**Hand-over after the visit: lens placer for a backlight maker**

The customer makes LED backlights. It runs its own lines, and its own fitters do the repairs and pay for the parts. Lenses are now set by hand. It wants an in-line pick-and-place machine with two board lanes and a bowl feeder for loose lenses. We expect to sell 100 a year at about 50,000 euros each.

**Work**
- Lenses: 15 mm across, 4 mm tall, 1 mm rim, 0.6 g. They arrive loose, either way up, and go down dome up. The dome must not be marked.
- At least 2,000 lenses an hour, placed within ±0.1 mm.
- Boards 120 to 450 mm long and 0.6 to 3 mm thick, with 5 mm of free edge.
- Normally two lanes of strips, 60 to 170 mm wide. Now and then one board up to 300 mm wide, with the other lane idle.
- Some jobs come in tape. The customer's 40 pneumatic 8 mm feeders must then fit in place of the bowl: 20 mm pitch, 4 mm locating and nose pins, one 4 mm air line each.

**Site**
- Neighbouring conveyors carry boards at 900 ±20 mm; board edges, lead-ins and signals follow IPC-SMEMA-9851.
- The gap in the line is 1,750 mm; the neighbouring conveyors can be moved up to close what is left. Depth including the feeder is at most 2,000 mm. A duct hangs at 2,000 mm, and the covers must open under it.
- At most 1,500 kg in all. Staff must be able to roll the placer out of the line.
- Single-phase 220 V, 1.1 kW. Dry air at 5 to 6 bar.

**Ownership**
- Opening a cover must stop the axes.
- Wearing parts must change with hand tools, without realigning the machine. A dropped lens must not wreck an expensive part.

## Design

**What 2,000 lenses an hour asks**

Two nozzles give 3.6 s for each pair of lenses. I allow 0.3 s for two picks, 0.5 s for two placings, 1.9 s for travel to the farthest board corner and back, and 0.3 s for pictures and settling. That is about 3 s, with the long axes at 1.5 m/s. A lens weighs almost nothing, so the moving structure sets the motor forces.

**A bridge that reaches over its own front leg**

The usual layout runs a crosswise beam on high rails at left and right. With 790 mm of travel and a 140 mm head, that beam spans at least 930 mm. I turn it round: the beam runs front to rear on two low rails 608 mm apart, one each side of the conveyor. For one section and load, the long span would be (930/608)³ = 3.6 times as soft.

The pick point lies ahead of the front rail. If the rail stood ahead of the pick point, the moving leg would sweep through the lens track. So the beam overhangs its front leg by 164 mm.

The beam is a 6063 extrusion, 80 × 145 × 850 mm, with two voids. Its section of about 4,400 mm² weighs 4,400 × 850 × 2.7×10⁻⁶ = 10 kg; a solid bar would weigh 27 kg. Face and underside are milled, because the rails and legs seat there.

**Linear motors on the long axes**

I estimate 32 kg for bridge and head, and 5 kg for the head alone.

- X has two motors of 110 N: 220/32 = 6.9 m/s², and 21 m/s² at peak.
- Y has one of 80 N: 80/5 = 16 m/s².

A ball screw of 20 mm lead would need 4,500 rev/min for 1.5 m/s, and a 16 mm screw of this length whips at about half that. At half speed, the two far trips add some 0.7 s and use up the reserve. Toothed belts cost less, but leave the owner two to tension alike.

One X motor would not do. The blocks stand 82 mm apart, so 5 µm of give there becomes 0.005 × 608/82 = 0.04 mm at the other rail, a large share of the 0.1 mm allowed. Each side therefore has its own motor and 1 µm read head.

A dropped lens has a 1 mm rim, and the motor gap is also 1 mm. Acetal scrapers on the front saddle run 0.3 mm above magnets and scale.

At the ends, the coasting bridge brings ½ × 32 × 1.5² = 36 J to two 20 J absorbers. The head brings 5.6 J to one of 6 J.

**A heavy bed without a foundry**

A cast bed would damp well, but 100 a year and the price aim favour welded tube under a flame-cut deck. The deck is 1,250 × 920 × 40 mm and weighs about 360 kg. It is ground after welding, then tapped and reamed. Two ground steel bases, 120 × 100 mm, carry the X rails. Against about 1,200 kg, the 660 N peak thrust gives only 0.55 m/s².

Each base locates on one dowel in a round hole and another in a slot, so neither needs fitting by hand. The front X rail and both Y rails press against pins, and a new rail finds the old line. With pins at only one Y rail, the other would have to be lined up again by hand.

**Two lanes from two carriages**

Two full-width lanes would need over 600 mm of depth. The customer never runs two wide boards, so the middle rails share one carriage and the rear rail has another. Either lane opens from 50 to 330 mm, but the two widths together reach only 380 mm: two lanes of 190, or 330 beside 50.

Cylinders lift each board edge against a laminate cap. Its top then lies at 914.5 mm whatever its thickness, and the nozzle needs 38.5 mm of its 40 mm stroke. The cap covers 4.8 mm of edge. Each rail is laser-cut 8 mm plate with its own belt motor. Self-locking Tr8 × 2 screws set the widths.

**Holding by the rim**

The steel nozzle carries a pressed-on acetal lip, 14.8 mm across, with a 13.3 mm cup, 3.5 mm deep. It seals on the rim and, when centred, clears the dome by 0.15 mm all round. That is little, and a steel edge could scratch a dome that it rubs. At 0.8 bar it holds 139 mm² × 0.08 N/mm² = 11 N.

Short axes use steppers, which serves the price. On Z, 0.12 N m at a 9 mm pinion radius gives 13 N. A spring pulls at least 4.0 N against the slide's 2.3 N, which should raise a nozzle when power fails. The 1.7 N left must also beat the motor's detent torque and the guide's drag; that is to be tested, and a stronger spring fitted if it falls short.

**Sorting domes in the bowl**

The bowl stands in its own cabinet: its shaking stays off the deck, and it can leave for tape jobs. Four leaf springs, 30 × 4 mm and 84 mm free, each give 12 × 205,000 × 160/84³ = 664 N/mm. I expect resonance near 60 Hz. The drive base is sand-cast iron, for a heavy mass in a simple round shape.

Lenses climb two spiral ledges, one for each track groove. At the top, a wiper stands 3 mm above a scalloped shelf. A lens that is dome up lies against the lined wall, with its middle 147.6 − 7.5 − 139.2 = 0.9 mm inside the shelf's edge. One that is dome down meets the wiper with its rim, is pushed up to half a millimetre past the edge, and drops back.

The bowl is welded from laser-cut, rolled and spun 304 sheet. Bowl, pan and the shelves under the wipers are lined with 0.4 mm of polyurethane, since bare steel could mark a lens that lies dome down. That is less than half a rim, so no lens climbs another where the lining ends, and the wipers stand higher by as much. The track cover leaves 0.6 mm above the domes, less than a rim, so lenses cannot climb each other. The pick nest leaves 0.7 mm of play all round, so the cup may meet the dome's flank and must push the lens to the middle. The upward camera corrects what is left.

**Covers under a duct**

A single hood hinged at the rear would stand about 1,250 mm above the roof. Two short hoods, hinged at the roof, reach 1,771 mm over their open handles. They are hot-bent acrylic on aluminium ribs, held by bought gas springs and torque hinges. Pillars, roof and doors are laser-cut and folded, with no press tools.

A coded switch on each hood and on each door under the deck calls a quick stop. Behind a door 18.5 mm are free, but switch, gap and tag take 25 mm, so the switch hangs under the front rail, above the door's tag. At rated thrust the bridge needs 1.5/6.9 = 0.22 s; the power stages are cut at 0.3 s.

**Cables, assembly and repair**

Thirteen lines pass through the X chain, and seven go on to the head. The thickest, 8 mm, bends at about eight diameters.

Assembly runs from frame and X bases to conveyor, feeder bank, bridge and head, then electrics, covers and bowl. The electrical plate slides out through the front doors. Belts stretch on from the lane side, with clamp bar and stop unscrewed, and nozzles pull off by hand.

**Check against the brief**

- **Rate:** to be tested; about 3 s a pair against 3.6 s.
- **±0.1 mm:** to be tested.
- **Boards:** sizes met. Widths are as above, both nozzles reach the farthest corner, and 4.5 mm lies between belt and cap. Clamping stays open for boards under about 250 mm long: they lie over one end of each clamp bar, and its other end can rise past them and tilt it. The bar needs guides that keep it level as it rises, and then a test.
- **Lenses dome up and unmarked:** to be tested. The sorting margin is small and the bowl needs tuning by hand. The outer tracks are bare metal beyond the gates, and the cup may rub a dome; the wear of its acetal lip is to be tested too.
- **Forty feeders:** pitch and pins met with the bowl unit away, and an air line runs to each slot; how the feeders' own lines join it, and the height and reach of their pick points, are to be tested. In place, it blocks the left half of the bank.
- **Line interface:** belt height 910 mm (900 ±20 mm asked), edge cover and lead-in met; signals to be tested.
- **Size:** met; 1,550 mm long (limit 1,750 mm), about 1,830 mm deep with the bowl and the rear hood's handle, 1,771 mm high with hoods open (limit 2,000 mm for both).
- **Mass:** met by estimate, 1,300 kg against 1,500 kg.
- **Rolling out:** not yet met. The feet screw in by 24 mm, and the castors hang 15.5 mm above the floor, so the wheels do take over. But on an uneven floor two of them, on a diagonal, can carry nearly all of about 1,200 kg, or 600 kg each against a rating of 400 kg. Stronger castors are needed, and the push is to be tested.
- **Supply:** 220 V met; 1.1 kW to be tested. Computer, full 24 V supplies and bowl take up to 820 W before the supplies' own losses, which leaves less than 280 W for the linear drives. At rated thrust and full speed these give (220 + 80) × 1.5 = 450 W for a moment, so their mean and peak draw has to be worked out. The cylinders and ejectors run on 5 bar.
- **Stop on opening:** met; both hoods and both doors under the deck have coded switches on the same safety relay. With switches on the hoods alone, a door could be opened while the axes run.
- **Repair:** met for belts, nozzles, the front X rail and both Y rails; missed for the other rails, which have no pins, and for the guide blocks, which have no edge to seat against. A saddle and its leg are reamed together, so they are replaced as a pair. The other rails need pins too, and the lanes' cross rails thicker side plates to hold them, since 16 mm leaves no room beside a 15 mm rail. The pieces on the blocks need a milled edge, but only at one of two paired rails: the other's blocks must find their own place, or the guides bind; how parallel the two X pin rows must lie has to be worked out.
- **Dropped lens:** met at the front motor and scale; missed at the rear ones, which have no scrapers. They lie beyond the nozzles' reach, but a lens lost at 1.5 m/s flies on about 0.25 m as it falls. The rear saddle has the screw holes and must get scrapers too.
- **Price:** not costed. Welded bed, folded covers, extruded beam, steppers and the shared carriage serve it.

Weak spots remain. Hands can reach in below the hoods and at the sides; the pillars have holes for side covers, but guards must be added before use: side covers that let the conveyor through, a fixed panel below the rear hood, and below the front one a panel for the bowl and another for feeders, each with a switch like the hoods'. Their openings for conveyor, track and feeders, empty slots included, have to be worked out from a hand's reach. The absorbers barely suit coasting axes: their small reserve rests on estimated masses, and a head at one end of the beam loads the X pair unevenly. Full thrust adds 660 × 0.012 = 8 J on X and 240 × 0.007 = 1.7 J on Y, and overloads them. Both axes need larger ones, sized for full thrust and the worst place of the head. Each lane carriage has one screw near the middle of guides 1,234 mm apart, so its rails may skew; how far has to be worked out from the guides' play, and a second screw added if it is too much. The bowl unit stands before the front doors, and needs its pick points taught again after a move. At over 100 kg it is too heavy to drag off for each tape job, so it has castors beside its feet: they hang 13.5 mm above the floor, and the feet screw in by 22 mm.

The model below does not yet have the guards, nor the missing rail pins, the thicker side plates, the milled edges, the rear scrapers, the clamp bars' guides, the larger absorbers and the stronger castors. It stays unreleased until it has them all.

design.py (build123d, millimetres) builds the pieces and their assembly, and ends with product, the parts list, where each made piece names the folder of its shop programs. Part 1 of 6:

FILE: design.py
"""Dual-lane LED lens placer: a bridge on linear motors, a two-nozzle head and a vibratory bowl feeder."""

from contextlib import contextmanager
from dataclasses import dataclass, replace
from functools import cache
from math import acos, asin, atan2, cos, degrees, dist, hypot, pi, radians, sin, sqrt, tan

from build123d import *


X, Y, Z = Vector(1, 0, 0), Vector(0, 1, 0), Vector(0, 0, 1)
BOTH = (-1, 1)
CUT, LEAD_IN = Mode.SUBTRACT, 0.5
ON_BASE = (Align.CENTER, Align.CENTER, Align.MIN)

# ISO metric threads by diameter
PITCH = {2: 0.4, 2.5: 0.45, 3: 0.5, 4: 0.7, 5: 0.8, 6: 1, 8: 1.25, 10: 1.5, 12: 1.75, 16: 2, 24: 3}
CLEARANCE = {2: 2.4, 2.5: 2.9, 3: 3.4, 4: 4.5, 5: 5.5, 6: 6.6, 8: 9, 10: 11, 12: 13.5}
COUNTERBORE = {2: 4.4, 2.5: 5.2, 3: 6.2, 4: 7.8, 5: 9.5, 6: 11, 8: 14, 10: 17.5, 12: 20}
CAP_HEAD = {2: 3.8, 2.5: 4.5, 3: 5.5, 4: 7, 5: 8.5, 6: 10, 8: 13, 10: 16, 12: 18}
NUT = {5: (8, 4.7), 8: (13, 6.8), 12: (18, 10.8), 24: (36, 21.5)}  # across flats, height
CLINCH = {4: (5.4, 7.9, 2), 5: (6.4, 8.7, 2)}  # shank, body, height
LOCK_WASHER = {4: (7, 0.5), 5: (9, 0.6), 6: (10, 0.7), 8: (13, 0.8), 10: (16, 1)}  # outside, thickness
STUD_D, STUD_L = 5, 12  # self-clinching earth studs
STANDARD = {"Cap": "ISO4762", "Button": "ISO7380", "Flush": "ISO10642", "Set": "ISO4026"}


@dataclass(frozen=True)
class Screws:
    """Like screws that point one way. Their heads bear at the points; grip is what they clamp, sunk how deep the heads lie."""

    kind: str
    d: float
    length: float
    way: Vector
    points: list
    grip: float
    sunk: float = 0

    def spots(self, along=0):
        return [Vector(p) + self.way * along for p in self.points]

    def moved(self, *places):
        """The same screws at one or more places that are turned alike."""
        way = (places[0] * Pos(self.way)).position - places[0].position
        return replace(self, way=way, points=[(place * Pos(p)).position for place in places for p in self.spots()])

    def threads(self):
        """The tapped holes of a bought unit that takes them."""
        ends = zip(self.spots(self.grip), self.spots(self.length + 1))
        return [female(self.d, a, b) for a, b in ends]


def dowels(d, length, way, points):
    """Pins that stand half in each of two pieces, at points of the face where these meet."""
    return Screws("Dowel", d, length, way, [Vector(p) - way * length / 2 for p in points], length / 2)


def female(d, start, end, pitch=None):
    return {"male": False, "d": d, "pitch": pitch or PITCH[d], "from": listed(start), "to": listed(end)}


def male(d, start, end, pitch=None):
    return {**female(d, start, end, pitch), "male": True}


def listed(point):
    return [round(v, 4) + 0 for v in Vector(point)]


def row(count, pitch, middle=0):
    return [middle + (k - (count - 1) / 2) * pitch for k in range(count)]


def span(middle, width):
    return middle - width / 2, middle + width / 2


def polar(radius, angle):
    return radius * cos(radians(angle)), radius * sin(radians(angle))


def pointing(at, way):
    """The place at a point whose z axis points the given way."""
    return Location(Plane(origin=at, z_dir=way))


# ==================== Sizes ====================

STEEL, SHEET, ALU, STAINLESS = "mild steel S235", "steel DC01", "aluminium 6061-T6", "stainless steel 304"
WHITE, DARK, BLACK, BRIGHT = "#ececec paint", "#201f1d paint", "#161618 paint", "aluminium"
ANODISED = "#161618 anodised"
# Sheet metal is deburred before it is folded or coated: the brushing machine breaks its cut edges 0.3, and a grinder those of the deck 0.5.

# Outer size and the bay between the pillars
HALF_X, HALF_Y, TOP = 650, 625, 1400
SKIRT, KNEE, RIDGE = 90, 1340, 310
LEFT_W, RIGHT_W = 225, 175
BAY = 2 * HALF_X - LEFT_W - RIGHT_W
MID = (LEFT_W - RIGHT_W) / 2
SLOPE = degrees(atan2(TOP - KNEE, HALF_Y - RIDGE))

# Welded frame
FRAME_X, FRAME_Y = 625, 460
TUBE, TUBE_WALL, SILL_H, RAIL_H = 120, 8, 100, 80
FOOT_T, LEG_L, DECK_T = 20, 270, 40
POST_X, POST_Y = FRAME_X - TUBE / 2, FRAME_Y - TUBE / 2
CROSS_L, BED_RIB_Y = 2 * (FRAME_X - TUBE), 150
SILL_Z = SKIRT + FOOT_T
LEG_Z = SILL_Z + SILL_H
RAIL_Z = LEG_Z + LEG_L
BED_Z = RAIL_Z + RAIL_H
DECK = BED_Z + SILL_H + DECK_T
SKIN = 2
FOOT_PLATE = (2 * (HALF_X - SKIN - POST_X), 306)
FOOT_PLATE_Y = HALF_Y - SKIN - FOOT_PLATE[1] / 2
FOOT_Y, FOOT_D, CASTOR_Y = -102, 150, 70  # a foot screws in by 24, and the wheels hang 15.5 over the floor
CASTOR_AXLE, CASTOR_D = (0, CASTOR_Y + 18, -52), 65
FOOT_PLACES = [Pos(sx * POST_X, sy * FOOT_PLATE_Y, SKIRT + FOOT_T / 2) * Rot(0, 0, 90 + 90 * sy) for sx in BOTH for sy in BOTH]
CASTOR_SCREWS = Screws("Cap", 8, 16, Z, [(x, CASTOR_Y + y, -FOOT_T / 2 - 4) for x in row(2, 74) for y in row(2, 74)], 4)
SKIRT_FRONT = Screws("Button", 5, 12, Y, [(x, -FOOT_PLATE[1] / 2 - SKIN, 0) for x in row(2, 72)], SKIN)
SKIRT_SIDE = {s: Screws("Button", 5, 12, X * -s, [(s * (FOOT_PLATE[0] / 2 + SKIN), y, 0) for y in row(2, 138)], SKIN) for s in BOTH}

PILLAR_D = HALF_Y - RIDGE
LIP, RETURN, KNEE_R, CAP_Z, EAVE = 20, 20, 28, 1300, 43
GUSSET = [(LIP, 1230), (105, 1310), (290, TOP - EAVE)]
COVER_HOLES = row(6, 200, 725)
CAP_SCREWS = {w: Screws("Button", 4, 8, -Y, [(x, PILLAR_D + SKIN, TOP - 28) for x in row(2, w - 70)], SKIN) for w in (LEFT_W, RIGHT_W)}
CAP_PLACES = {(sx, sy): Pos(sx * (HALF_X - w / 2), sy * HALF_Y, 0) * Rot(0, 0, 90 + 90 * sy) for sx, w in ((-1, LEFT_W), (1, RIGHT_W)) for sy in BOTH}
PILLAR_W = {-1: LEFT_W, 1: RIGHT_W}
TIE, TIE_T = (118, 205), 5  # a plate in each pillar's corner ties it to the deck
TIE_SCREWS = Screws("Cap", 8, 20, -Z, [(x, 185, TIE_T / 2) for x in (45, 100)], TIE_T)
BUFFER_D, BUFFER_L = 14, 14
STRUT_FOOT = (82, 1312)
STRUT_PLATE_T, STRUT_PLATE = 6, [(36, 1300, 3), (88, 1300, 3), (100, 1312, 3), (100, 1350, 3), (36, 1343, 3)]  # behind the cheek
SWITCH_AT, SWITCH_T, TAG_T = (50, 1290), 13, 8  # the hood switch on the right cheek and its tag on the hood, 4 apart
SWITCH_SCREWS = Screws("Button", 4, 10, X, [(-SKIN, y, SWITCH_AT[1]) for y in row(2, 22, SWITCH_AT[0])], SKIN)
ROOF_EARTH = (520, 250, TOP)

# Button panel, about its middle; tower light
PANEL_AT, PANEL_WINDOW, PANEL, PANEL_T = (-546, -HALF_Y + SKIN, 1218), (150, 80), (184, 110), 4
PANEL_SCREWS = Screws("Button", 4, 6, Y, [(x, -SKIN, z) for x in row(2, 166) for z in row(2, 92)], SKIN)
STOP_BUTTON, RESET_BUTTON, START_BUTTON, GAUGE_AT = (-42, 0, 1), (6, 0, -19), (56, 0, -19), (32, 0, 19)
BUTTON_HOLE, GAUGE = 22.3, 31
REAR_STOP = (RIGHT_W / 2, 0, PANEL_AT[2])  # on the rear right pillar
TOWER_AT, TOWER_D, TOWER_BASE, TIER = (592, 268, TOP), 58, 196, 48
BUSH_D, GROMMET_D = 9, 18  # holes for cable bushes
TOWER_SCREWS = Screws("Button", 4, 10, -Z, [(*polar(23, a), 4) for a in (45, 135, 225, 315)], 4)

# Hinges: the pin lies along x, 8 above the faces that they are screwed to
HINGE_UP, HINGE_T, HINGE_L, HINGE_W = 8, 4, 90, 40
HINGE_HOLES = [(x, 27, HINGE_T - HINGE_UP) for x in row(2, 64)]
LEAF_SCREWS = Screws("Button", 5, 10, -Z, HINGE_HOLES, HINGE_T)
HINGE_PLACES = [Pos(x, 0, 0) for x in row(3, 348)]
HALF_TURN = Rot(0, 0, 180)

# Hood, about its hinge pin, with the long leg level
HOOD_AXES = {sy: Pos(MID, sy * RIDGE, TOP + HINGE_UP) * Rot(0, 0, 90 + 90 * sy) for sy in BOTH}
HOOD_OPEN, GLASS_T, GLASS_W, GLASS_R, HOOD_DROP = 90, 5, BAY - 6, 12, 245
HOOD_LEG = (PILLAR_D + HINGE_UP * sin(radians(SLOPE))) / cos(radians(SLOPE))
HOOD_FRONT = Pos(0, -HOOD_LEG, -HINGE_UP) * Rot(90 - SLOPE, 0, 0)
RIB_X, RIB_T, RIB_H, BAR_T = 425, 8, 22, 8
UNDER_GLASS = -HINGE_UP - GLASS_T
HINGE_BAR, FRONT_BAR = (-52, -8), (12 - HOOD_DROP, 42 - HOOD_DROP)
GLASS_HINGE = Screws("Button", 5, 16, -Z, HINGE_HOLES, HINGE_T + GLASS_T).moved(*[p * HALF_TURN for p in HINGE_PLACES])
RIB_LINES = [s * (RIB_X - RIB_T / 2) for s in BOTH]
GLASS_TOP = Screws("Button", 4, 12, -Z, [(x, y, -HINGE_UP) for x in RIB_LINES for y in (-100, -270)], GLASS_T)
GLASS_FRONT = Screws("Button", 4, 12, -Z, [(x, y, 0) for x in RIB_LINES for y in (-80, -180)], GLASS_T).moved(HOOD_FRONT)
HANDLE_PITCH, PULL_PITCH = 180, 94
HANDLE_AT = HOOD_FRONT * Pos(0, sum(FRONT_BAR) / 2, 0)
HANDLE_SCREWS = Screws("Cap", 6, 22, Z, [(x, 0, -GLASS_T - BAR_T) for x in row(2, HANDLE_PITCH)], GLASS_T + BAR_T)
BAR_SCREWS = Screws("Button", 5, 12, -Z, [(x, 0, 0) for x in row(2, 3 * HANDLE_PITCH)], GLASS_T).moved(HANDLE_AT)
BAR_ENDS = {s: [Screws("Button", 4, 16, X * -s, [(s * RIB_X, y, UNDER_GLASS - BAR_T / 2 - 1) for y in row(2, 22, sum(HINGE_BAR) / 2)], RIB_T),
                Screws("Button", 4, 16, X * -s, [(s * RIB_X, y, -GLASS_T - BAR_T / 2 - 1) for y in row(2, 16)], RIB_T).moved(HANDLE_AT)] for s in BOTH}
RIB_SCREWS = {s: Screws("Button", 4, 8, X * -s, [(s * RIB_X, -190, UNDER_GLASS - RIB_H / 2)], 0) for s in BOTH}
TAG_AT = HOOD_FRONT * Pos(0, SWITCH_AT[1] - KNEE, 0)
TAG_SCREWS = Screws("Cap", 3, 10, -X, [(RIB_X + TAG_T - 3.5, 0, z) for z in row(2, 10, -GLASS_T - RIB_H / 2)], TAG_T - 3.5, 3.5)
STRUT_HEAD, STRUT_TUBE, STRUT_D, STRUT_ROD, STRUT_EYE = (-70, -21.5), 150, 18, 8, 16.5  # dead centre lies 5 degrees from shut
STRUT_OFF, STRUT_CRIMP = (BAY / 2 - RIB_X) / 2, 18
BUFFER_AT = listed((Pos(0, PILLAR_D, TOP + HINGE_UP) * Rot(SLOPE, 0, 0) * Pos(0, -275, UNDER_GLASS - BUFFER_D / 2)).position)[1:]


def strut_ends(opened):
    """The (y, z) of a gas spring's two eyes, from the hood's pin."""
    head = (Rot(SLOPE - opened, 0, 0) * Pos(0, *STRUT_HEAD)).position
    return (STRUT_FOOT[0] - PILLAR_D, STRUT_FOOT[1] - TOP - HINGE_UP), (head.Y, head.Z)


STRUT_L = dist(*strut_ends(HOOD_OPEN))
STRUT_STROKE = STRUT_L - dist(*strut_ends(0))

# Doors: the datum is the middle of the outer face, with z outward and the hinges on +y
DOOR_Z, DOOR, DOOR_DEEP, DOOR_T, JAMB_W = 345, 442, 20, 1.5, 50
DOOR_AXIS = DOOR / 2 + 2
DOOR_PLACES = {s: Location(Plane((MID + s * (DOOR / 2 + 2), -FRAME_Y - DOOR_DEEP, DOOR_Z), x_dir=Z * -s, z_dir=-Y)) for s in BOTH}
DOOR_HINGES = [Pos(x, DOOR_AXIS, HINGE_UP) for x in row(2, 300)]
DOOR_SCREWS = LEAF_SCREWS.moved(*[p * HALF_TURN for p in DOOR_HINGES])
JAMB_SCREWS = replace(LEAF_SCREWS, length=12).moved(*DOOR_HINGES)
PULL_UP, PULL_IN = 48, 42 - DOOR / 2
PULL_SCREWS = Screws("Button", 6, 10, Z, [(x, 0, -DOOR_T) for x in row(2, PULL_PITCH)], DOOR_T)
CATCH = (-195, 40 - DOOR / 2)  # magnetic catch
CATCH_SCREWS = Screws("Button", 4, 10, -Z, [(0, y, 3) for y in row(2, 44)], 3)
DOOR_EARTH = (0, DOOR / 2 - 30, 0)
DOOR_SWITCH_X, HEAD_ROOM = 120, 4  # a door is too shallow for switch and tag, so its switch hangs under the front rail, with room for the screws' heads
DOOR_SWITCHES = {s: Pos(MID + s * DOOR_SWITCH_X, -FRAME_Y, RAIL_Z) for s in BOTH}
DOOR_SWITCH_AT = Pos(0, -DOOR_DEEP, -HEAD_ROOM - SKIN) * Rot(0, 90, 0) * Pos(0, 0, -SWITCH_AT[1])
DOOR_SWITCH_SCREWS = Screws("Button", 4, 10, Y, [(x, -SKIN, 28) for x in row(2, 22)], SKIN)
DOOR_TAG_UP = RAIL_Z - HEAD_ROOM - SKIN - SWITCH_T - 4 - TAG_T - DOOR_Z  # the tag's underside, from the door's middle
BACK_PANEL = (940, DOOR)
BACK_SCREWS = Screws("Button", 5, 10, -Y, [(x, FRAME_Y + SKIN, z) for x in row(3, 440) for z in row(2, 360, DOOR_Z)], SKIN)


def tie_place(hand):
    """From a pillar's datum; the plate is turned over for the other hand."""
    return Pos(0, 0, DECK + TIE_T / 2) * Rot(0, 90 + 90 * hand, 0)


def tie_screws(sx, sy):
    return replace(TIE_SCREWS, points=[(sx * (HALF_X - x), sy * (HALF_Y - y), DECK + TIE_T) for x, y, _ in TIE_SCREWS.points])


def door_pull(s):
    return Pos(-s * PULL_UP, PULL_IN, 0)


def door_catch(s):
    return Pos(s * CATCH[0], CATCH[1], -DOOR_DEEP)


def door_tag(s):
    """The place under a door's tag, with x upward and z outward."""
    return Pos(-s * DOOR_TAG_UP, DOOR_SWITCH_X - DOOR_AXIS, 0) * Rot(0, 0, 90 + 90 * s)


# X axis, twice
X_AXES = [Pos(0, y, 0) for y in (-318, 290)]
X_TRAVEL, Y_TRAVEL, Z_STROKE = (-60, 730), (-5, 695), 40
X_OVER, Y_OVER = 35, 9  # past its travel an axis trips a limit sensor, and then runs on shock absorbers to its hard stop
X_RANGE, Y_RANGE = ((low - over, high + over) for (low, high), over in ((X_TRAVEL, X_OVER), (Y_TRAVEL, Y_OVER)))
BASE_X, BASE_W, BASE_TOP = 609, 120, DECK + 100
BRIDGE_X, SADDLE_L, SADDLE_T, UPRIGHT, UPRIGHT_TOP = -445, 160, 15, (47, 65), 915
RAIL20, RAIL15 = (20, 17.5, 44, 77.5, 30), (15, 15, 34, 61, 28)  # rail width and height; block width, length and height
RAIL15M, RAIL9 = (15, 10, 32, 42, 16), (9, 6.5, 20, 40, 10)
SADDLE_X, X_RAIL_Y, X_MOTOR_Y, X_SCALE_Y = -400, 24, 77, 112  # the blocks stand under the bridge's weight, ahead of its legs
X_TRACK_X, X_TRACK_L = SADDLE_X + sum(X_RANGE) / 2, SADDLE_L + X_RANGE[1] - X_RANGE[0]
SADDLE_Z = BASE_TOP + RAIL20[4]
MOTOR_W, MAGNET_T, AIR_GAP, X_COIL_L = 54, 10, 1, 138
BASE_SCREWS = Screws("Cap", 12, 60, Z, [(x, 38, DECK - DECK_T) for x in row(5, 230)], DECK_T)
BASE_DOWELS = dowels(10, 40, Z, [(x, 90, DECK) for x in row(2, 1040)])
BASE_SLOT = (12, 10.05, 22)  # length, width, depth: the second dowel stands in a slot that points at the first
TUNNELS, TUNNEL = row(2, 260), (70, 22)
X_RAIL_AT = Pos(X_TRACK_X, X_RAIL_Y, BASE_TOP)
X_RAIL_SCREWS = Screws("Cap", 5, 20, -Z, [(x, 0, 9) for x in row(17, 60)], 9, 8.5)
X_RAIL_PINS = dowels(10, 20, Z, [(x, -RAIL20[0] / 2 - 5, -6) for x in row(4, 300)])  # the master rail is pressed against them
X_BLOCKS = [Pos(x, X_RAIL_Y, BASE_TOP) for x in row(2, 82, SADDLE_X)]
X_BLOCK_SCREWS = Screws("Cap", 5, 14, -Z, [(x, y, RAIL20[4] + 9) for x in row(2, 36) for y in row(2, 32)], 9, 6)
X_MAGNETS = [Pos(x, X_MOTOR_Y, BASE_TOP) for x in row(3, X_TRACK_L / 3, X_TRACK_X)]
MAGNET_SCREWS = Screws("Cap", 4, 12, -Z, [(x, y, 5.5) for x in row(2, 220) for y in row(2, 44)], 5.5, 4.5)
X_COIL_AT, X_READER_AT = Pos(SADDLE_X, X_MOTOR_Y, SADDLE_Z), Pos(BRIDGE_X, X_SCALE_Y, SADDLE_Z)
X_COIL_SCREWS = Screws("Cap", 4, 16, -Z, [(x, y, 10.5) for x in row(2, 110) for y in (-5, 17)], 10.5, 4.5)
X_READER_SCREWS = Screws("Cap", 3, 16, -Z, [(x, 0, 11.5) for x in row(2, 24)], 11.5, 3.5)
COIL_LEAD, READER_LEAD = (BRIDGE_X + 16, 84), (BRIDGE_X, X_SCALE_Y)
SCRAPER_L, SCRAPER_GAP = 10, 0.3  # they keep a dropped lens out of the front motor's and read head's gaps
SCRAPERS = [Pos(x, 0, SADDLE_Z) for x in row(2, SADDLE_L - SCRAPER_L, SADDLE_X)]
SCRAPER_SCREWS = Screws("Cap", 3, 20, -Z, [(0, y, 11.5) for y in (82, 112)], 11.5, 3.5)
X_ABSORBER, Y_ABSORBER = (14, 1.5, 68, 12), (10, 1, 46, 7)  # thread, pitch, length, stroke; a coasting bridge brings 35 J to two, the head 5 J to one
THIN_NUT = {10: (13, 3), 12: (17, 4), 14: (17, 5)}  # across flats, height
STOP_T, STOP_W, STOP_H, STOP_Y, STOP_Z = 27, 52, 50, 93, SADDLE_Z + SADDLE_T / 2 - BASE_TOP
X_STOPS = [Pos(SADDLE_X + s * (SADDLE_L / 2 + THIN_NUT[14][1]) + end, STOP_Y, BASE_TOP) * Rot(0, 0, 90 + 90 * s) for s, end in zip(BOTH, X_RANGE)]
STOP_SCREWS = Screws("Cap", 8, 30, -Z, [(-11, y, 18) for y in row(2, 34)], 18, STOP_H - 18)
SENSOR_D, SENSOR_Z, BRACKET_T, BRACKET_SENSOR = 12, (-0.5, -30.5), 6, (0, 0, SADDLE_Z + 5)
X_LIMITS = [Pos(x + s * (SADDLE_L / 2 + SENSOR_D / 2 + 1) + end, 0, 0) for s, x, end in zip(BOTH, (BRIDGE_X, SADDLE_X), X_TRAVEL)]  # they look at the saddle's side
BRACKET_SCREWS = Screws("Cap", 4, 12, Y, [(0, -BRACKET_T, z) for z in (768, 788)], BRACKET_T)

# Bridge
BEAM_X, BEAM_Y, BEAM_Z, BEAM_W = -338, (-455, 395), (970, 1115), 80
BEAM_WALLS = (7, 12, 8, 7)  # back, face and floor, top, web
LEG_Y, TRAY_Z, TRAY_T, TRAY_X, TRAY_Y = (27, 47), 961, 3, (-525, -440), (-300, 345)
LEG_SCREWS = Screws("Cap", 6, 35, Y, [(x, LEG_Y[0], 897) for x in row(5, 28, BRIDGE_X)], LEG_Y[1] - LEG_Y[0])
BEAM_SCREWS = Screws("Cap", 8, 30, -Z, [(x, sum(LEG_Y) / 2, BEAM_Z[0] + BEAM_WALLS[1]) for x in (-400, -361)], BEAM_WALLS[1], BEAM_Z[1] - BEAM_Z[0] - BEAM_WALLS[1])
LEG_DOWELS = dowels(5, 24, -Y, [(x, LEG_Y[1], 868) for x in row(2, 112, BRIDGE_X)])  # a saddle and its leg are reamed together from behind, and stay a pair
BEAM_DOWEL = dowels(6, 20, Z, [(-380, sum(LEG_Y) / 2, BEAM_Z[0])])
TROUGH_SCREWS = Screws("Flush", 3, 10, -Z, [(x, sum(LEG_Y) / 2, TRAY_Z + TRAY_T) for x in (-505, -455)], TRAY_T)
BEAM_MID, Y_RAIL_Z, Y_MOTOR_Z, Y_SCALE_Z, Y_TRACK_L, Y_RAIL_L = sum(BEAM_Y) / 2, (985, 1100), 1034, 1072, 840, 848


def on_beam(y, z, x=BEAM_X):
    """A place on the beam's face, with its x along the beam and its z outward."""
    return Location(Plane((x, y, z), x_dir=Y, z_dir=X))


Y_RAILS = [on_beam(BEAM_MID, z) for z in Y_RAIL_Z]
Y_RAIL_SCREWS = Screws("Cap", 4, 16, -Z, [(x, 0, 9.7) for x in row(14, 60)], 9.7, 5.3)
Y_RAIL_PINS = dowels(6, 10, Z, [(x, -RAIL15[0] / 2 - 3, -1.5) for x in row(4, 240)]).moved(Y_RAILS[1], Y_RAILS[0] * HALF_TURN)  # under the master rail and over the other, reamed in one clamping
Y_MAGNETS = [on_beam(y, Y_MOTOR_Z) for y in row(3, Y_TRACK_L / 3, BEAM_MID)]
END_T, END_TAB, END_X = 8, (1006, 1064), BEAM_X + 18
END_SCREWS = {s: Screws("Cap", 5, 20, Y * -s, [(x, y + s * END_T, z) for x, z in ((BEAM_X - 6, 1020), (BEAM_X - 6, 1085), (-380, BEAM_Z[0] + 6))], END_T) for s, y in zip(BOTH, BEAM_Y)}
END_ABSORBER_Z, END_SENSOR_Z = 1022, 1047
GUARD, GUARD_GLAND = ((-535, BEAM_X), (950, 1118)), (-472, 1017)
HUB_AT = Location(Plane((-385, BEAM_Y[0] - END_T, 1080), x_dir=X, z_dir=-Y))
HUB_SCREWS = Screws("Cap", 3, 8, -Z, [(x, 0, 2) for x in row(2, 50)], 2)
GUARD_CAP = ((-468, BEAM_X - 8), 22, 3)
GUARD_CAP_SCREWS = Screws("Button", 4, 10, -Z, [(x, BEAM_Y[0] - END_T / 2, GUARD[1][1] + GUARD_CAP[2]) for x in (-450, -365)], GUARD_CAP[2])

Y_CHAIN, X_CHAIN = (76, 35, 120, 35), (48, 26, 59.5, 30)
Y_CHAIN_AT, Y_CHAIN_RUNS = Location(Plane((-482, -315, TRAY_Z + TRAY_T), x_dir=Y, z_dir=Z)), (420, 70)
X_CHAIN_AT, X_CHAIN_RUNS = Pos(40, 436, DECK) * HALF_TURN, (90, 510)


def chain_screws(chain, runs, under):
    """Two at the fixed end, two at the moving end, whose bracket lies under it or over it."""
    width, height, radius, _ = chain
    z, way = (2 * radius + 3, -Z) if under else (2 * radius + height - 3, Z)
    return [Screws("Button", 4, 8, way, [(run - 12, y, z) for y in row(2, width - 22)], 3) for run, z, way in ((runs[0], 3, -Z), (runs[1], z, way))]


Y_CHAIN_SCREWS = [s.moved(Y_CHAIN_AT) for s in chain_screws(Y_CHAIN, Y_CHAIN_RUNS, True)]
X_CHAIN_SCREWS = [s.moved(X_CHAIN_AT) for s in chain_screws(X_CHAIN, X_CHAIN_RUNS, False)]
TOW_T = 5
TOW_SCREWS = Screws("Cap", 4, 12, -Z, [(x, 104, SADDLE_Z + SADDLE_T + TOW_T) for x in row(2, 48, BRIDGE_X)], TOW_T)
BOND_SCREW = Screws("Cap", 4, 10, -Z, TOW_SCREWS.spots(TOW_T)[1:], 0)  # the front saddle's earth, on masked metal

# Head: x counts from the back of the carriage, y from its middle
HEAD_AT = Pos(BEAM_X + RAIL15[4], -375, 0)
SHELF_T = 6
CARRIAGE_T, CARRIAGE_W, CARRIAGE_Z = 10, 140, (962, Y_CHAIN[2] * 2 + TRAY_Z + TRAY_T - SHELF_T)
Y_BLOCKS = [on_beam(y, z, -RAIL15[4]) for z in Y_RAIL_Z for y in row(2, 69)]
Y_BLOCK_SCREWS = Screws("Cap", 4, 10, -Z, [(x, y, RAIL15[4] + 5.5) for x in row(2, 26) for y in row(2, 26)], 5.5, 4.5)
Y_COIL_AT, Y_READER_AT, Y_COIL_L = on_beam(0, Y_MOTOR_Z, 0), on_beam(0, Y_SCALE_Z, 0), 110
Y_COIL_SCREWS = Screws("Cap", 4, 10, -Z, [(x, y, 5.5) for x in row(2, 70) for y in row(2, 30)], 5.5, 4.5)
Y_READER_SCREWS = Screws("Cap", 3, 10, -Z, [(x, 0, 6.5) for x in row(2, 12)], 6.5, 3.5)
Y_COIL_LEAD = (13, 1030)
STRIKER_T, STRIKERS = 10, [on_beam(y, Y_MOTOR_Z, 0) for y in row(2, 122)]  # at the coil's ends, they meet the shock absorbers
STRIKER_SCREWS = Screws("Cap", 4, 16, -Z, [(0, y, 5.5) for y in row(2, 30)], 5.5, 4.5)
SHELF_SCREWS = Screws("Cap", 4, 12, -Z, [(CARRIAGE_T / 2, y, CARRIAGE_Z[1] + SHELF_T) for y in (-62, -35, 36)], SHELF_T)
COVER_X, COVER_Z, COVER_T = 64, (965, 1165), 1.5
COVER_SCREWS = Screws("Button", 3, 8, Y, [(CARRIAGE_T / 2, -CARRIAGE_W / 2 - COVER_T, z) for z in (985, 1062, 1128)], COVER_T)
EJECTORS = [Pos(26, y, CARRIAGE_Z[1] + SHELF_T) for y in (-8, 14)]
EJECTOR_SCREWS = Screws("Cap", 3, 12, Z, [(x, 0, -SHELF_T) for x in (-2, 20)], SHELF_T)
CAMERA_OFF, CAMERA, CAMERA_L, LENS_L = 27, 29, 42, 66
CAMERA_AT = Pos(CARRIAGE_T, 38, 1040)
CAMERA_SCREWS = Screws("Cap", 3, 10, X, [(6, y, CAMERA_L / 2) for y in row(2, 20)], CAMERA_OFF - CAMERA / 2 - 6, 6)
MOUNT_SCREWS = Screws("Cap", 4, 16, -X, [(8, y, CAMERA_L / 2) for y in row(2, 44)], 8, CAMERA_OFF - CAMERA / 2 - 8)
HEAD_BOARD, HEAD_BOARD_AT = (60, 84), on_beam(36, 1150, CARRIAGE_T)
HEAD_PLUGS = {"trunk": (0, 26), "z1": (-14, 12), "z2": (14, 12), "r1": (-14, 0), "r2": (14, 0), "ejector 1": (-16, -26), "ejector 2": (16, -26), "light": (0, -34)}
PCB_T, SPACER_H = 1.6, 6

# Spindle, twice: y counts from the nozzle
SPINDLES = [Pos(0, y, 0) for y in row(2, 32, -35)]
NOZZLE_L, NOZZLE_D, NOZZLE_BORE, NOZZLE_CUP = 20, 14.8, 2.2, (13.3, 3.5)
NOZZLE_SPIGOT, LIP_PRESS = (10, 4.5, 7), 0.05  # diameter, and the heights of its end and its shoulder; the lip's hole is smaller by the press
NOZZLE_X, NOZZLE_Z, SLIDE_W, SLIDE_T, SLIDE_Z, SLIDE_FOOT = 37, 954, 26, 5.5, (994, 1118), 4
SLIDE_X = CARRIAGE_T + RAIL9[4]
Z_RAIL_AT, Z_RAIL_L, Z_BLOCK_Z = Location(Plane((CARRIAGE_T, 0, 1052), x_dir=Z, z_dir=X)), 85, 1069
Z_BLOCK_AT = Pos(0, 0, Z_BLOCK_Z - 1052) * Z_RAIL_AT
Z_RAIL_SCREWS = Screws("Cap", 3, 8, -Z, [(x, 0, 3) for x in row(4, 20, -5)], 3, 3.5)
Z_BLOCK_SCREWS = Screws("Cap", 3, 8, -Z, [(x, y, RAIL9[4] + SLIDE_T) for x in row(2, 16) for y in row(2, 15)], SLIDE_T)
Z_STOP_SCREW = Screws("Cap", 4, 6, -X, [(CARRIAGE_T, 7, Z_BLOCK_Z - RAIL9[3] / 2 - Z_STROKE - CAP_HEAD[4] / 2)], 0)
MODULE, TEETH, BACKLASH, PINION_FACE, PINION_L, PINION_HUB, PINION_BORE = 1, 18, 0.08, 7, 14, 12, 5
PINION_R = MODULE * TEETH / 2
PINION_AT, RACK, RACK_Z = on_beam(-3, 1149, CARRIAGE_T + 1), 8, (1095, CARRIAGE_Z[1])
PITCH_Y = PINION_AT.position.Y + PINION_R
RACK_GAPS = [PINION_AT.position.Z + k * pi * MODULE for k in range(-4, 15)]
RACK_SCREWS = Screws("Cap", 3, 12, -X, [(SLIDE_X + SLIDE_T, PITCH_Y - MODULE + RACK / 2, z) for z in (1101, 1113)], SLIDE_T)
SHAFT_FLAT = 0.5
PINION_SCREW = Screws("Set", 3, 4, -X, [(PINION_HUB / 2, 0, 10.5)], 0)
Z_MOTOR_AT = Pos(-CARRIAGE_T - 1, 0, 0) * PINION_AT
Z_MOTOR_SCREWS = Screws("Cap", 2.5, 10, -Z, [(x, y, 7) for x in row(2, 23) for y in row(2, 23)], 7, 3)
R_MOTOR_AT = Pos(NOZZLE_X, 0, SLIDE_Z[0] + SLIDE_FOOT) * Rot(180, 0, 0)
R_MOTOR_SCREWS = Screws("Cap", 2, 6, -Z, [(x, y, SLIDE_FOOT) for x in row(2, 16) for y in row(2, 16)], SLIDE_FOOT)
HOLDER_SCREW = Screws("Set", 3, 4, -X, [(6.5, 0, 30)], 0)
POST_L, SPRING_D = 8, 6
SPRING_X, SPRING_Y, SPRING_Z = SLIDE_X + SLIDE_T + POST_L - 2, -7, (1088, CARRIAGE_Z[1] - POST_L)


# Conveyor. In a lane's own frame its outer rail has its guiding face on y = 0, and the drive is on +x.
LANE, LANE_TRAVEL, FIXED_RAIL_Y, SHOE_W = 50, 280, -165, 28
CONVEYOR_X, PLATE_T, PLATE_Z, NOSE_Z, BELT_TOP = 775, 8, (843, 914.5), 889, 910
MIDDLE_Y = FIXED_RAIL_Y + LANE + PLATE_T + SHOE_W / 2
REAR_RAIL_Y = 2 * MIDDLE_Y - FIXED_RAIL_Y
LANES = [Pos(0, FIXED_RAIL_Y, 0), Pos(0, REAR_RAIL_Y, 0) * HALF_TURN]
RAIL_FLARE, FLARE_Z = (3.4, 14), BELT_TOP - 2  # the lead-in, and the 5 of a board's edge that cap and clamp keep to, are those of IPC-SMEMA-9851
BELT_T, BELT_Y, IDLER_D, PULLEY_D, FLANGE_Y = 1, (0.5, 3), 17, 24, 3.3
END_IDLERS = [(x, BELT_TOP - BELT_T - IDLER_D / 2) for x in row(2, 1528)]
SNUB, PULLEY = (694, BELT_TOP - 2 * BELT_T - 1.5 * IDLER_D), (730, 866)
CAP_T, CAP_LIP, CAP_MITRE, BED_Z_SPAN, BED_T, BED_L = 2.5, 4.8, 60, (895, BELT_TOP - BELT_T), 3, 1490
LIP_SCREWS = Screws("Button", 3, 8, -Z, [(x, -PLATE_T / 2, PLATE_Z[1] + CAP_T) for x in row(12, 130)], CAP_T)
BED_SCREWS = Screws("Flush", 3, 10, -Y, [(x, BED_T, 901) for x in row(6, 270)], BED_T)
CLAMP_X, STOP_X, CLAMP_STROKE, CYLINDER, CYLINDER_Z, ROD_Y, ROD_TOP = 225, 262, 6, (24, 22), (857, 887), 12, 897
CLAMP_L, CLAMP_Y, CLAMP_T, CLAMP_H = 2 * CLAMP_X + 30, 3.2, 1.5, 12
CLAMP_TRAVEL = PLATE_Z[1] - ROD_TOP - CLAMP_H  # to the cap; on the thinnest board 1 of the stroke is left
CYLINDER_SCREWS = Screws("Cap", 3, 25, -Y, [(x, 18.5, 878) for x in row(2, 16)], 18.5, 3.5)
ROD_SCREW = Screws("Button", 3, 6, -Z, [(0, ROD_Y, ROD_TOP + CLAMP_T)], CLAMP_T)
PORT_Z, PORT_RING, PORT_SEAT = 866, (6, 1.5), (9.1, 1.15)  # the air crosses from rail to cylinder inside an O-ring, and enters under the piston
EYES, EYE, EYE_Z, EYE_OFF = (-540, -180, 180, 540), (20, 10), (862, 886), 18  # the sensors stand off the rail, to look up past belt bed and clamp bar
EYE_SCREWS = Screws("Cap", 3, 35, -Y, [(x, EYE_OFF + EYE[1], 868) for x in row(2, 12)], EYE_OFF + EYE[1])
HOME_SCREWS = Screws("Cap", 3, 50, -Y, EYE_SCREWS.spots(3.2 - EYE_OFF), EYE_SCREWS.grip + EYE_OFF - 3.2, 3.2)
JOINT_Z, GUIDE_X, LEAD_X, LEAD_Z, POST_X_AT = (853, 870), 617, 40, 790, 300
CARRY_SCREWS = Screws("Cap", 4, 16, Y, [(0, -SHOE_W / 2 - PLATE_T, z) for z in JOINT_Z], PLATE_T)
BELT_MOTOR_L, SHAFT, PULLEY_Z, PULLEY_HUB = 40, 5, (0.4, 12), 16  # each rail has its own motor
BELT_MOTOR_SCREWS = Screws("Button", 3, 12, -Z, [(x, y, PLATE_T) for x in row(2, 31) for y in row(2, 31)], PLATE_T)
PULLEY_SCREW = Screws("Set", 3, 6, -X, [(PULLEY_HUB / 2, 0, 8.8)], 0)


def wheel_place(s, at):
    """A place on the lane side of a rail, with z into the lane."""
    return Location(Plane((at[0], 0, at[1]), x_dir=X, z_dir=Y * s))


def belt_motor_place(s):
    return wheel_place(s, PULLEY) * Pos(0, 0, -PLATE_T)


# Cross guides, lead screws and posts
SIDE_T, SIDE_TOP, SIDE_HOLE = 16, 815, (70, 752, 40)
SIDE_SCREWS = {s: Screws("Button", 8, 30, X * -s, [(s * (BASE_X + SIDE_T), y, DECK + 45) for y in (32, 95)], SIDE_T) for s in BOTH}
CROSS_RAIL_L, CROSS_RAIL_Y = 420, 75
CROSS_RAIL_SCREWS = Screws("Cap", 3, 12, -Z, [(x, 0, 5.5) for x in row(11, 40)], 5.5, 4.5)
SHOE_Z = (SIDE_TOP + RAIL15M[4], 880)
SHOE_SCREWS = Screws("Cap", 3, 16, -Z, [(x, y, RAIL15M[4] + 12.5) for x in row(2, 20) for y in row(2, 25)], 12.5, SHOE_Z[1] - SHOE_Z[0] - 12.5)
CARRIAGES = {"middle rails": (MIDDLE_Y, -LEAD_X), "rear rail": (REAR_RAIL_Y - SHOE_W / 2, LEAD_X)}
RAIL_FEET = [Pos(s * GUIDE_X, -PLATE_T, 0) for s in BOTH]
RAIL_FOOT_SCREWS = Screws("Cap", 5, 25, -Z, [(0, y, SIDE_TOP + 15) for y in (-40, -28)], 15)
RAIL_END_SCREWS = Screws("Cap", 4, 16, -Y, [(0, PLATE_T, z) for z in JOINT_Z], PLATE_T)
PEDESTAL_T, PEDESTAL_Y, LEAD_MOTOR_L, BOND = 12, (-156, 282), 34, 0.02  # bond is the play of a bearing's seats for retaining compound
PEDESTAL_SCREWS = Screws("Cap", 5, 25, -Z, [(x, 0, DECK + 15) for x in row(2, 64)], 15)
LEAD_MOTOR_AT = Location(Plane((0, PEDESTAL_Y[0] - PEDESTAL_T / 2, LEAD_Z), x_dir=X, z_dir=Y))
LEAD_MOTOR_SCREWS = Screws("Cap", 3, 16, -Z, [(x, y, PEDESTAL_T) for x in row(2, 31) for y in row(2, 31)], PEDESTAL_T)
LEAD, NUT_SCREWS = 2, Screws("Cap", 3, 10, Y, [(x, -SHOE_W / 2 - 3.5, LEAD_Z) for x in row(2, 16)], 3.5)
POST_T = FIXED_RAIL_Y - PLATE_T - X_AXES[0].position.Y - BASE_W
POST_SCREWS = Screws("Cap", 6, 30, -Y, [(s * POST_X_AT, BASE_W + 18, z) for s in BOTH for z in (735, 775)], 18, POST_T - 18)
POST_TOP_SCREWS = Screws("Cap", 4, 25, Y, [(s * POST_X_AT, -PLATE_T - 18, z) for s in BOTH for z in JOINT_Z], 18, POST_T - 18)

# Feeder bank for forty 8 mm feeders
BANK_X, SLOTS, SLOT_PITCH, BANK_L = 58, 40, 20, 820
BANK_Y, WEB_T, TABLE_Z, FITTING_Y, BAR = (-450, -372), 12, (835, 857), -440, (15, 15)
WEB_Y = (BANK_Y[1] - WEB_T, BANK_Y[1])
SLOT_X = row(SLOTS, SLOT_PITCH, BANK_X)
TABLE_SCREWS = Screws("Cap", 5, 45, -Z, [(x, sum(WEB_Y) / 2 - 1, TABLE_Z[1] + BAR[1] - 6) for x in row(5, 180, BANK_X)], TABLE_Z[1] - TABLE_Z[0] + BAR[1] - 6, 6)
BANK_POSTS = [Pos(x, BANK_Y[1], DECK) for x in row(2, 780, BANK_X)]
BANK_POST_SCREW = Screws("Cap", 8, 30, -Z, [(0, 35, 15)], 15)
WEB_SCREWS = Screws("Cap", 6, 30, Y, [(0, -WEB_T, z) for z in (25, 105)], WEB_T)
MANIFOLDS = [Pos(x, WEB_Y[0], 762) for x in row(5, 8 * SLOT_PITCH, BANK_X)]
VALVE_X = row(8, 16)
MANIFOLD_SCREWS = Screws("Cap", 4, 16, Y, [(x, -8, 0) for x in row(2, 142)], 8)
PART_CAMERA_AT = Location(Plane((-100, BANK_Y[1], 800), x_dir=Y, z_dir=-Z))
BIN, BIN_AT = (110, 46, 40, 1), Pos(148, BANK_Y[1] + 23, 800) * Rot(180, 0, 0)
BIN_SCREWS = Screws("Button", 4, 8, Y, [(x, BIN[1] / 2 - BIN[3], -26) for x in row(2, 70)], BIN[3])


UNIT_AT = Pos(-176, -812, 0) * Rot(0, 0, -3.5)
CABINET, CABINET_Z, CABINET_POST, PANEL_SHEET, TABLE_T, FLOOR_T = (516, 450), (88, 595), 30, 1.5, 8, 4
CORNER = [(CABINET[k] - CABINET_POST) / 2 - PANEL_SHEET for k in (0, 1)]
CORNERS = [(sx * CORNER[0], sy * CORNER[1]) for sx in BOTH for sy in BOTH]
PANEL_Z, PANEL_SCREW_Z = (CABINET_Z[0], CABINET_Z[1] - TABLE_T / 2), (150, 525)
WALLS = {angle: Rot(0, 0, angle) * Pos(0, -CABINET[angle % 180 == 0] / 2, 0) for angle in (0, 90, 180, 270)}  # each looks along its -y
WALL_SCREWS = {angle: Screws("Button", 4, 8, Y, [(x, 0, z) for x in row(2, 2 * CORNER[angle % 180 != 0]) for z in PANEL_SCREW_Z], PANEL_SHEET) for angle in WALLS}
CARRIER_T = 5
CABINET_EARTH = {"front": (0, PANEL_SHEET, 400), "right": (150, 0, 340), "back": (-100, 0, 300), "left": (-150, 0, 340)}
FLOOR_EARTH = (150, -40, CABINET_Z[0])
CABINET_CASTORS = [Pos(x, y - CASTOR_Y, CABINET_Z[0] + FOOT_T / 2) for x in row(2, 300) for y in row(2, 330)]  # the wheels hang 13.5 over the floor
CABINET_CASTOR_SCREWS = replace(CASTOR_SCREWS, length=20, grip=4 + FLOOR_T)
CONTROLLERS, CONTROLLER_FACE, SWITCH_HOLES_Z = [Pos(x, PANEL_SHEET + CARRIER_T, 484) for x in row(2, 150)], (42, 88), 347
CARRIER_SCREWS = Screws("Button", 4, 6, Y, [(x, 0, z) for x in row(2, 320) for z in (384, 514)], PANEL_SHEET)
CONTROLLER_SCREWS = Screws("Button", 4, 6, -Y, [(0, 2, z) for z in row(2, 116)], 2)
FACE_Y = -CARRIER_T - PANEL_SHEET - 0.5
JUNCTION_SCREWS = Screws("Button", 4, 8, Y, [(x, 0, z) for x in (-80, 178) for z in (372, 503)], PANEL_SHEET)

# Bowl drive, about the bowl's axis. The springs lean back, so that they throw anticlockwise, up the ledges; they tune to about 60 Hz.
BOWL_AT = Pos(-47, -91, 0)
MOUNTS, DRIVE_BASE, DRUM_D, DRUM_T, DRUM_TOP = [polar(120, a) for a in (-20, 70, 160, 250)], (310, 645, 684, 696), 296, 1.5, 844
DRAFT, HUB, TOP_DISC = 1.5, (110, 20), (292, 848, 888)
LEAF, LEAF_R, LEAF_TILT, SEAT_H = (30, 4, 140), 100, 20, 36
LEAF_AT = [Rot(0, 0, a) * Pos(LEAF_R, 0, (DRIVE_BASE[3] + TOP_DISC[1]) / 2) * HALF_TURN for a in (25, 115, 205, 295)]
LEAF_RISE, UPSIDE_DOWN = (TOP_DISC[1] - DRIVE_BASE[3]) / 2, Rot(180, 0, 0)
LEAF_CLAMP, LEAF_FREE = (6, 28), 84  # clamp plates end in line with the seats, so that a leaf bends over one length both ways
LEAF_SCREW = Screws("Cap", 8, 25, Y, [(0, -LEAF[1] / 2 - LEAF_CLAMP[0], -58)], LEAF[1] + LEAF_CLAMP[0])
SEAT_SCREWS = Screws("Cap", 6, 45, -Z, [(0, y, SEAT_H - LEAF_RISE) for y in (19, 33)], SEAT_H)
MAGNET_H, MAGNET_GAP, LAMINATION = 110, 1, 0.5
EAR_SPAN, EAR_PITCH, EAR_H = 120, 104, 24  # magnet and armature are screwed by ears, outside the way of the flux
COIL_SCREWS = Screws("Cap", 6, 16, -Z, [(x, 0, DRIVE_BASE[3] + 5) for x in row(2, EAR_PITCH)], 5)
ARMATURE_Z = DRIVE_BASE[3] + MAGNET_H + MAGNET_GAP
ARMATURE_SCREWS = Screws("Cap", 6, 35, Z, [(x, 0, TOP_DISC[1] - EAR_H) for x in row(2, EAR_PITCH)], EAR_H)
DRUM_SEAM, SPIGOT_D = 150, DRUM_D - 2 * DRUM_T - 0.4
DRUM_SCREWS = [Screws("Button", 4, 8, -X, [(DRUM_D / 2, 0, DRIVE_BASE[2] + 6)], DRUM_T).moved(Rot(0, 0, DRUM_SEAM + a)) for a in (-8, 8, 180)]

# Bowl, pan and tracks
BOWL_R, BOWL_T, BOWL_TOP, PAN_AT, PAN_R, PAN_TOP, PAN_GATE = 150, 2, 982, (-30, -21), 235, 961, (-44, 12)
BOWL_FLOOR = TOP_DISC[2] + BOWL_T
BOWL_IN = BOWL_R - BOWL_T
CONE_R, CONE_H, CONE_FLAT = 126, 22, 18
CENTRE_SCREW = Screws("Cap", 10, 50, -Z, [(0, 0, BOWL_FLOOR + CONE_H + BOWL_T)], CONE_H + 2 * BOWL_T)
DOWEL_R, DOWEL_ANGLES, DOWEL_SLOT = 85, (70, 250), (10, 8.05)  # the second stands in a slot that points at the first
BOWL_DOWELS = dowels(8, 20, Z, [(*polar(DOWEL_R, a), TOP_DISC[2] - 6) for a in DOWEL_ANGLES])  # under the cone, they carry the bowl's twist
TRACK_X, TRACK_FLOOR, LENS_D, LENS_H, LENS_RIM = 180, 936, 15, 4, 1
GROOVES, GROOVE_W = row(2, 19), LENS_D + 1
DROP, TRACK_GAP = 0.4, 1.5  # each joint on the lenses' way steps down by less than half a rim
LANE_FLOOR, FENCE_H, FENCE_W = TRACK_FLOOR + DROP, 3, 3
LINING = 0.4  # on bowl, pan and shelves; less than half a rim, and the wipers stand higher by as much
WALL_TOP = LANE_FLOOR + LINING + FENCE_H + BOWL_T
TRACK_Y = (61, 503)
SPIRAL = ((-12, -16), 191)  # the outer track's first half turn; a wider quarter turn leads on to the straight
SPIRAL_OUT = TRACK_X - BOWL_AT.position.X - SPIRAL[0][0]
TRACK_END = TRACK_Y[0] - TRACK_GAP - BOWL_AT.position.Y
GUIDE_ENDS, GUIDE_H = {"Inner": (140, 262), "Middle": (112, 262), "Outer": (112, 262)}, 17  # the three guides that stand on its fences
EXIT_GUIDE, RIB_PLAY = (274, 356), 0.1
STILT_D, BOSS_D, COLUMN_WALL = 10, 30, 4
STILTS = [(SPIRAL[0][0] + x, SPIRAL[0][1] + y) for x, y in (polar(SPIRAL[1], a) for a in (120, 180, 240))]
RIB, RIBS = (4, 16), {"Short rib": (78, (-76, -40, -4)), "Long rib": (126, (28,))}  # length and angles; they carry the track to its end

# The bowl has two starts, one for each groove. Each ledge ends at a selector and a gate
GATES = (60, 240)
LEDGE_W, LEDGE_T, LEDGE_PITCH, LEDGE_CANT, LEDGE_END = 20, 1.2, 36, 2, -40  # the cant keeps the lenses at the wall
LEDGE_R, LEDGE_Z = BOWL_IN - 0.1 - LEDGE_W / 2, BOWL_FLOOR - DROP - LEDGE_T / 2  # it starts sunk in a slot of the floor
LEDGE_ARC = 360 * (LANE_FLOOR - BOWL_FLOOR + 2 * DROP) / LEDGE_PITCH
LEDGE_START, LEDGE_SLOT = LEDGE_END - LEDGE_ARC, 21
# The wiper stands a fence's height over the floor. A lens that is dome up passes under it with its rim, and its middle stays on the shelf;
# one that is dome down meets it with its rim, is pushed over the scallop's edge, and falls back
WIPER_AT, WIPER_R, SCALLOP_AT, SCALLOP_R, SHELF_R = -23, 146, -20, 45, 139.2
WIPER_ARC = span(WIPER_AT, 2 * degrees(acos(WIPER_R / (BOWL_IN + 0.5))))
GATE_R, GATE_BEND, GATE_ARC, BYPASS_R, FUNNEL = 136, (320, 16), (18, 50), 166, (20, 9)
RETURN_ARC, RETURN_H = (52, 86), 8  # spilt lenses come back through this window, along the scoop
SCOOP, SCOOP_W, SCOOP_H = (polar(198, 25), polar(174, 56), polar(BOWL_IN - 0.2, RETURN_ARC[1] - 1)), 4, 5


@dataclass(frozen=True)
class Bend:
    """An anticlockwise arc of a groove's middle line."""

    centre: Vector
    radius: float
    start: float
    end: float

    def at(self, angle, off=0):
        return self.centre + Vector(polar(self.radius + off, angle))

    def then(self, radius, sweep):
        return Bend(self.at(self.end, -radius), radius, self.end, self.end + sweep)

    def into(self, centre, radius, end):
        """The arc that leads on from this one's end into a circle round a centre, and that circle as far as an angle."""
        out = self.at(self.end) - Vector(centre)
        link = self.then((radius ** 2 - out.length ** 2) / (2 * (radius - out.dot(Vector(polar(1, self.end))))), 0)
        join = link.start + (degrees(atan2(link.centre.Y - centre[1], link.centre.X - centre[0])) - link.start) % 360
        return [replace(link, end=join), Bend(Vector(centre), radius, join, join + (end - join) % 360)]


def groove_line(k):
    """From gate k to the last straight. The outer groove first runs half round the bowl, inside the track that leaves it."""
    bends = [Bend(Vector(), GATE_R, GATES[k], GATES[k]).then(*GATE_BEND)]
    if k:
        bends += bends[-1].into((0, 0), BYPASS_R, -20)
        bends.append(bends[-1].then(260, 18))
    bends += bends[-1].into(SPIRAL[0], SPIRAL[1] + GROOVES[k], 270)
    return [*bends, bends[-1].then(SPIRAL_OUT + GROOVES[k], 90)]


# Linear vibrator on its stand, about the stand's axis
STAND_AT = Pos(TRACK_X, 140, 0)
TRACK_W, TRACK_TOP, FLARE = 48, TRACK_FLOOR + LENS_H + 0.6, (1, 6)
STAND_Z, COLUMN, VIBRATOR_Z = (605, 700, 708), 64, (792, 826, 912)
STAND_SCREWS = Screws("Cap", 6, 18, -Z, [(x, y, STAND_Z[0]) for x in row(2, 70) for y in row(2, 104)], STAND_Z[0] - CABINET_Z[1])

STAND_RODS, STAND_ROD_L = [(x, y) for x in row(2, 46) for y in row(2, 112)], 120
TRACK_SPAN = [y - STAND_AT.position.Y for y in TRACK_Y]
UPSTAND_T, NEST_L, POCKET_Y, STRIP_T = 6, 28, 9, 1.5
TRACK_SCREWS = Screws("Cap", 5, 20, X, [(-TRACK_W / 2 - UPSTAND_T, y, VIBRATOR_Z[2] + 10) for y in row(2, 90, -8)], UPSTAND_T)
NEST_AT = Pos(0, TRACK_SPAN[1] - NEST_L, 0)
NEST_SCREWS = Screws("Button", 3, 12, -Z, [(x, 22.5, TRACK_TOP) for x in row(2, 32)], TRACK_TOP - TRACK_FLOOR)
STRIP_SPAN = (TRACK_SPAN[0] + 20, TRACK_SPAN[1] - NEST_L)
STRIP_SCREWS = Screws("Button", 3, 8, -Z, [(x, y, TRACK_TOP + STRIP_T) for x in row(2, TRACK_W - 6.5) for y in row(4, 124, sum(STRIP_SPAN) / 2)], STRIP_T)
LEAD_HOLE, SPARE_HOLE, COIL_HOLE = (240, 110), (145, 25), (0, 70)
SPARE_SCREW = Screws("Cap", 8, 16, -Z, [(-10, -185, CABINET_Z[1])], 0)


# Electrical plate in the base, with z from its top face
TRAY, ELECTRICS_AT = (880, 800, 4), Pos(MID, 0, LEG_Z + 4)
TRAY_SCREWS = Screws("Cap", 6, 12, -Z, [(x, y, 0) for x in row(2, 800) for y in row(2, 760)], TRAY[2]).moved(ELECTRICS_AT)
CASES = {  # size, the places of its copies, and its sockets
    "Computer": ((260, 200, 90), [(-250, -180)], ("mains", "axes", "io", "screen", "mark camera", "part camera")),
    "Servo drive": ((55, 150, 170), [(x, 180) for x in row(3, 75, -250)], ("mains", "logic", "stop", "command", "motor", "encoder")),
    "Stepper drive": ((100, 150, 40), [(x, 180) for x in row(2, 120, -10)], ("supply", "logic", "command", "sensors", "first pair", "second pair")),
    "Power supply": ((100, 200, 40), [(x, 150) for x in row(2, 120, 250)], ("mains", "output")),
    "Mains filter": ((60, 80, 45), [(380, -60)], ("load", "line")),
    "Valve island": ((70, 120, 55), [(380, -230)], ("coils", "lane 1 clamp", "lane 1 stop", "lane 2 clamp", "lane 2 stop", "air")),
}
DIN_AT, DIN_L = Pos(110, -70, 0), 440
DIN_SCREWS = Screws("Button", 4, 5, -Z, [(x, 0, 1) for x in row(2, DIN_L - 16)], 1)
DIN_UNITS = {  # the x of its copies, width, length, height
    "Breaker": ((187,), 36, 82, 70), "Contactor": ((144, 96), 45, 77, 86), "Safety relay": ((47,), 45, 99, 114), "Terminals": ((-55,), 150, 72, 54), "Sensor terminals": ((-170,), 70, 72, 54),
}
IO_BOARD, IO_BOARD_AT = (150, 84), Pos(100, -250, 0)
IO_PLUGS = {"computer": (0, 31), "conveyor": (-56, -12), "limits": (-30, -12), "head": (-4, -12), "valves": (31, -10), "lamps": (55, -10), "panel": (-52, -33), "line": (-8, -33), "feeders": (30, -33), "supply": (55, -33)}
EARTH_AT, EARTH_BAR, EARTH_WAYS = Pos(310, 320, 0), (140, 12, 10), row(8, 14)
EARTH_SCREWS = Screws("Cap", 5, 14, -Z, [(x, 0, EARTH_BAR[2]) for x in row(2, EARTH_BAR[0] - 14)], EARTH_BAR[2])
GRIP_AT, GRIP_W, GRIP_H = IO_BOARD_AT * Pos(IO_PLUGS["line"][0], -85, 0), 64, 62  # the bracket that takes a pull on the line cables
GRIP_GLANDS = [(x, 0, 42) for x in row(2, 28)]
GRIP_SCREWS = Screws("Button", 4, 6, -Z, [(x, -18, SKIN) for x in row(2, 48)], SKIN)
DECK_WAYS, DECK_WAY_D = [(x, 0) for x in TUNNELS], 80
BACK_Y = FRAME_Y + SKIN
BACK_EARTH = (330, BACK_Y, 400)
MAINS_AT, AIR_AT, FAN_AT = (400, BACK_Y, 280), (-340, BACK_Y, 330), (-200, FRAME_Y, 360)
MAIN_SWITCH_AT, CONSOLE_AT = (400, BACK_Y, 420), (40, BACK_Y, 420)
FAN_SCREWS = Screws("Button", 4, 10, -Y, [(FAN_AT[0] + x, BACK_Y, FAN_AT[2] + z) for x in row(2, 105) for z in row(2, 105)], SKIN)
REGULATOR_SCREWS = Screws("Button", 4, 10, Y, [(AIR_AT[0] + x, FRAME_Y, AIR_AT[2] + 30) for x in row(2, 26)], SKIN)
DOOR_SWING, PLUG_R = 94, 18

# Line cables that hang in the right opening
HOOK_AT, HANG_X = (HALF_X, -358, 1270), HALF_X + 10
LINE_PLUGS = [((HANG_X, -200, 300), (0, -0.7, 0.7)), ((HANG_X, -180, 385), (0, 0.2, 1))]


def case_screws(name):
    return Screws("Button", 4, 6, -Z, [(0, y, 2) for y in row(2, CASES[name][0][1] + 14)], 2)


def case_places(name):
    return [Pos(x, y, 0) for x, y in CASES[name][1]]


def deck_screws():
    return [BANK_POST_SCREW.moved(*BANK_POSTS), X_CHAIN_SCREWS[0], *[tie_screws(sx, sy) for sx in BOTH for sy in BOTH], PEDESTAL_SCREWS.moved(*[Pos(x, y, 0) for _, x in CARRIAGES.values() for y in PEDESTAL_Y])]


# ==================== Features ====================


def block(xs, ys, zs, mode=Mode.ADD):
    with Locations((sum(xs) / 2, sum(ys) / 2, sum(zs) / 2)):
        Box(abs(xs[1] - xs[0]), abs(ys[1] - ys[0]), abs(zs[1] - zs[0]), mode=mode)


def boss(points, way, d, length, mode=Mode.ADD):
    with Locations(*[pointing(p, way) for p in points]):
        Cylinder(d / 2, length, align=ON_BASE, mode=mode)


def bore(points, way, d, depth):
    boss(points, way, d, depth, CUT)


def seat(points, way, d, depth):
    """A bore for a bearing or a pilot, with a lead-in at its mouth."""
    bore(points, way, d, depth)
    with Locations(*[pointing(p, way) for p in points]):
        Cone(d / 2 + LEAD_IN, d / 2, LEAD_IN, align=ON_BASE, mode=CUT)


def hexagon(at, way, flats, height, mode=Mode.ADD):
    with BuildSketch(Plane(origin=at, z_dir=way), mode=Mode.PRIVATE) as section:
        RegularPolygon(flats / 2, 6, major_radius=False)
    extrude(section.sketch, height, dir=way, mode=mode)


def outline(points, plane=Plane.XY):
    """A closed sketch through (u, v) corners; a third number rounds that corner."""
    with BuildSketch(plane, mode=Mode.PRIVATE) as sketch:
        Polygon(*[p[:2] for p in points], align=None)
        for u, v, radius in (p for p in points if len(p) > 2 and p[2]):
            fillet(sketch.vertices().sort_by_distance((u, v, 0))[0], radius)
    return sketch.sketch


def oblong(us, vs, radius=0):
    return [(us[0], vs[0], radius), (us[1], vs[0], radius), (us[1], vs[1], radius), (us[0], vs[1], radius)]


def prism(axis, ends, points, mode=Mode.ADD):
    """Extrudes corners (y, z) along x, (x, z) along y or (x, y) along z."""
    plane, way = {"x": (Plane.YZ.offset(ends[0]), X), "y": (Plane.XZ.offset(-ends[0]), Y), "z": (Plane.XY.offset(ends[0]), Z)}[axis]
    extrude(outline(points, plane), ends[1] - ends[0], dir=way, mode=mode)
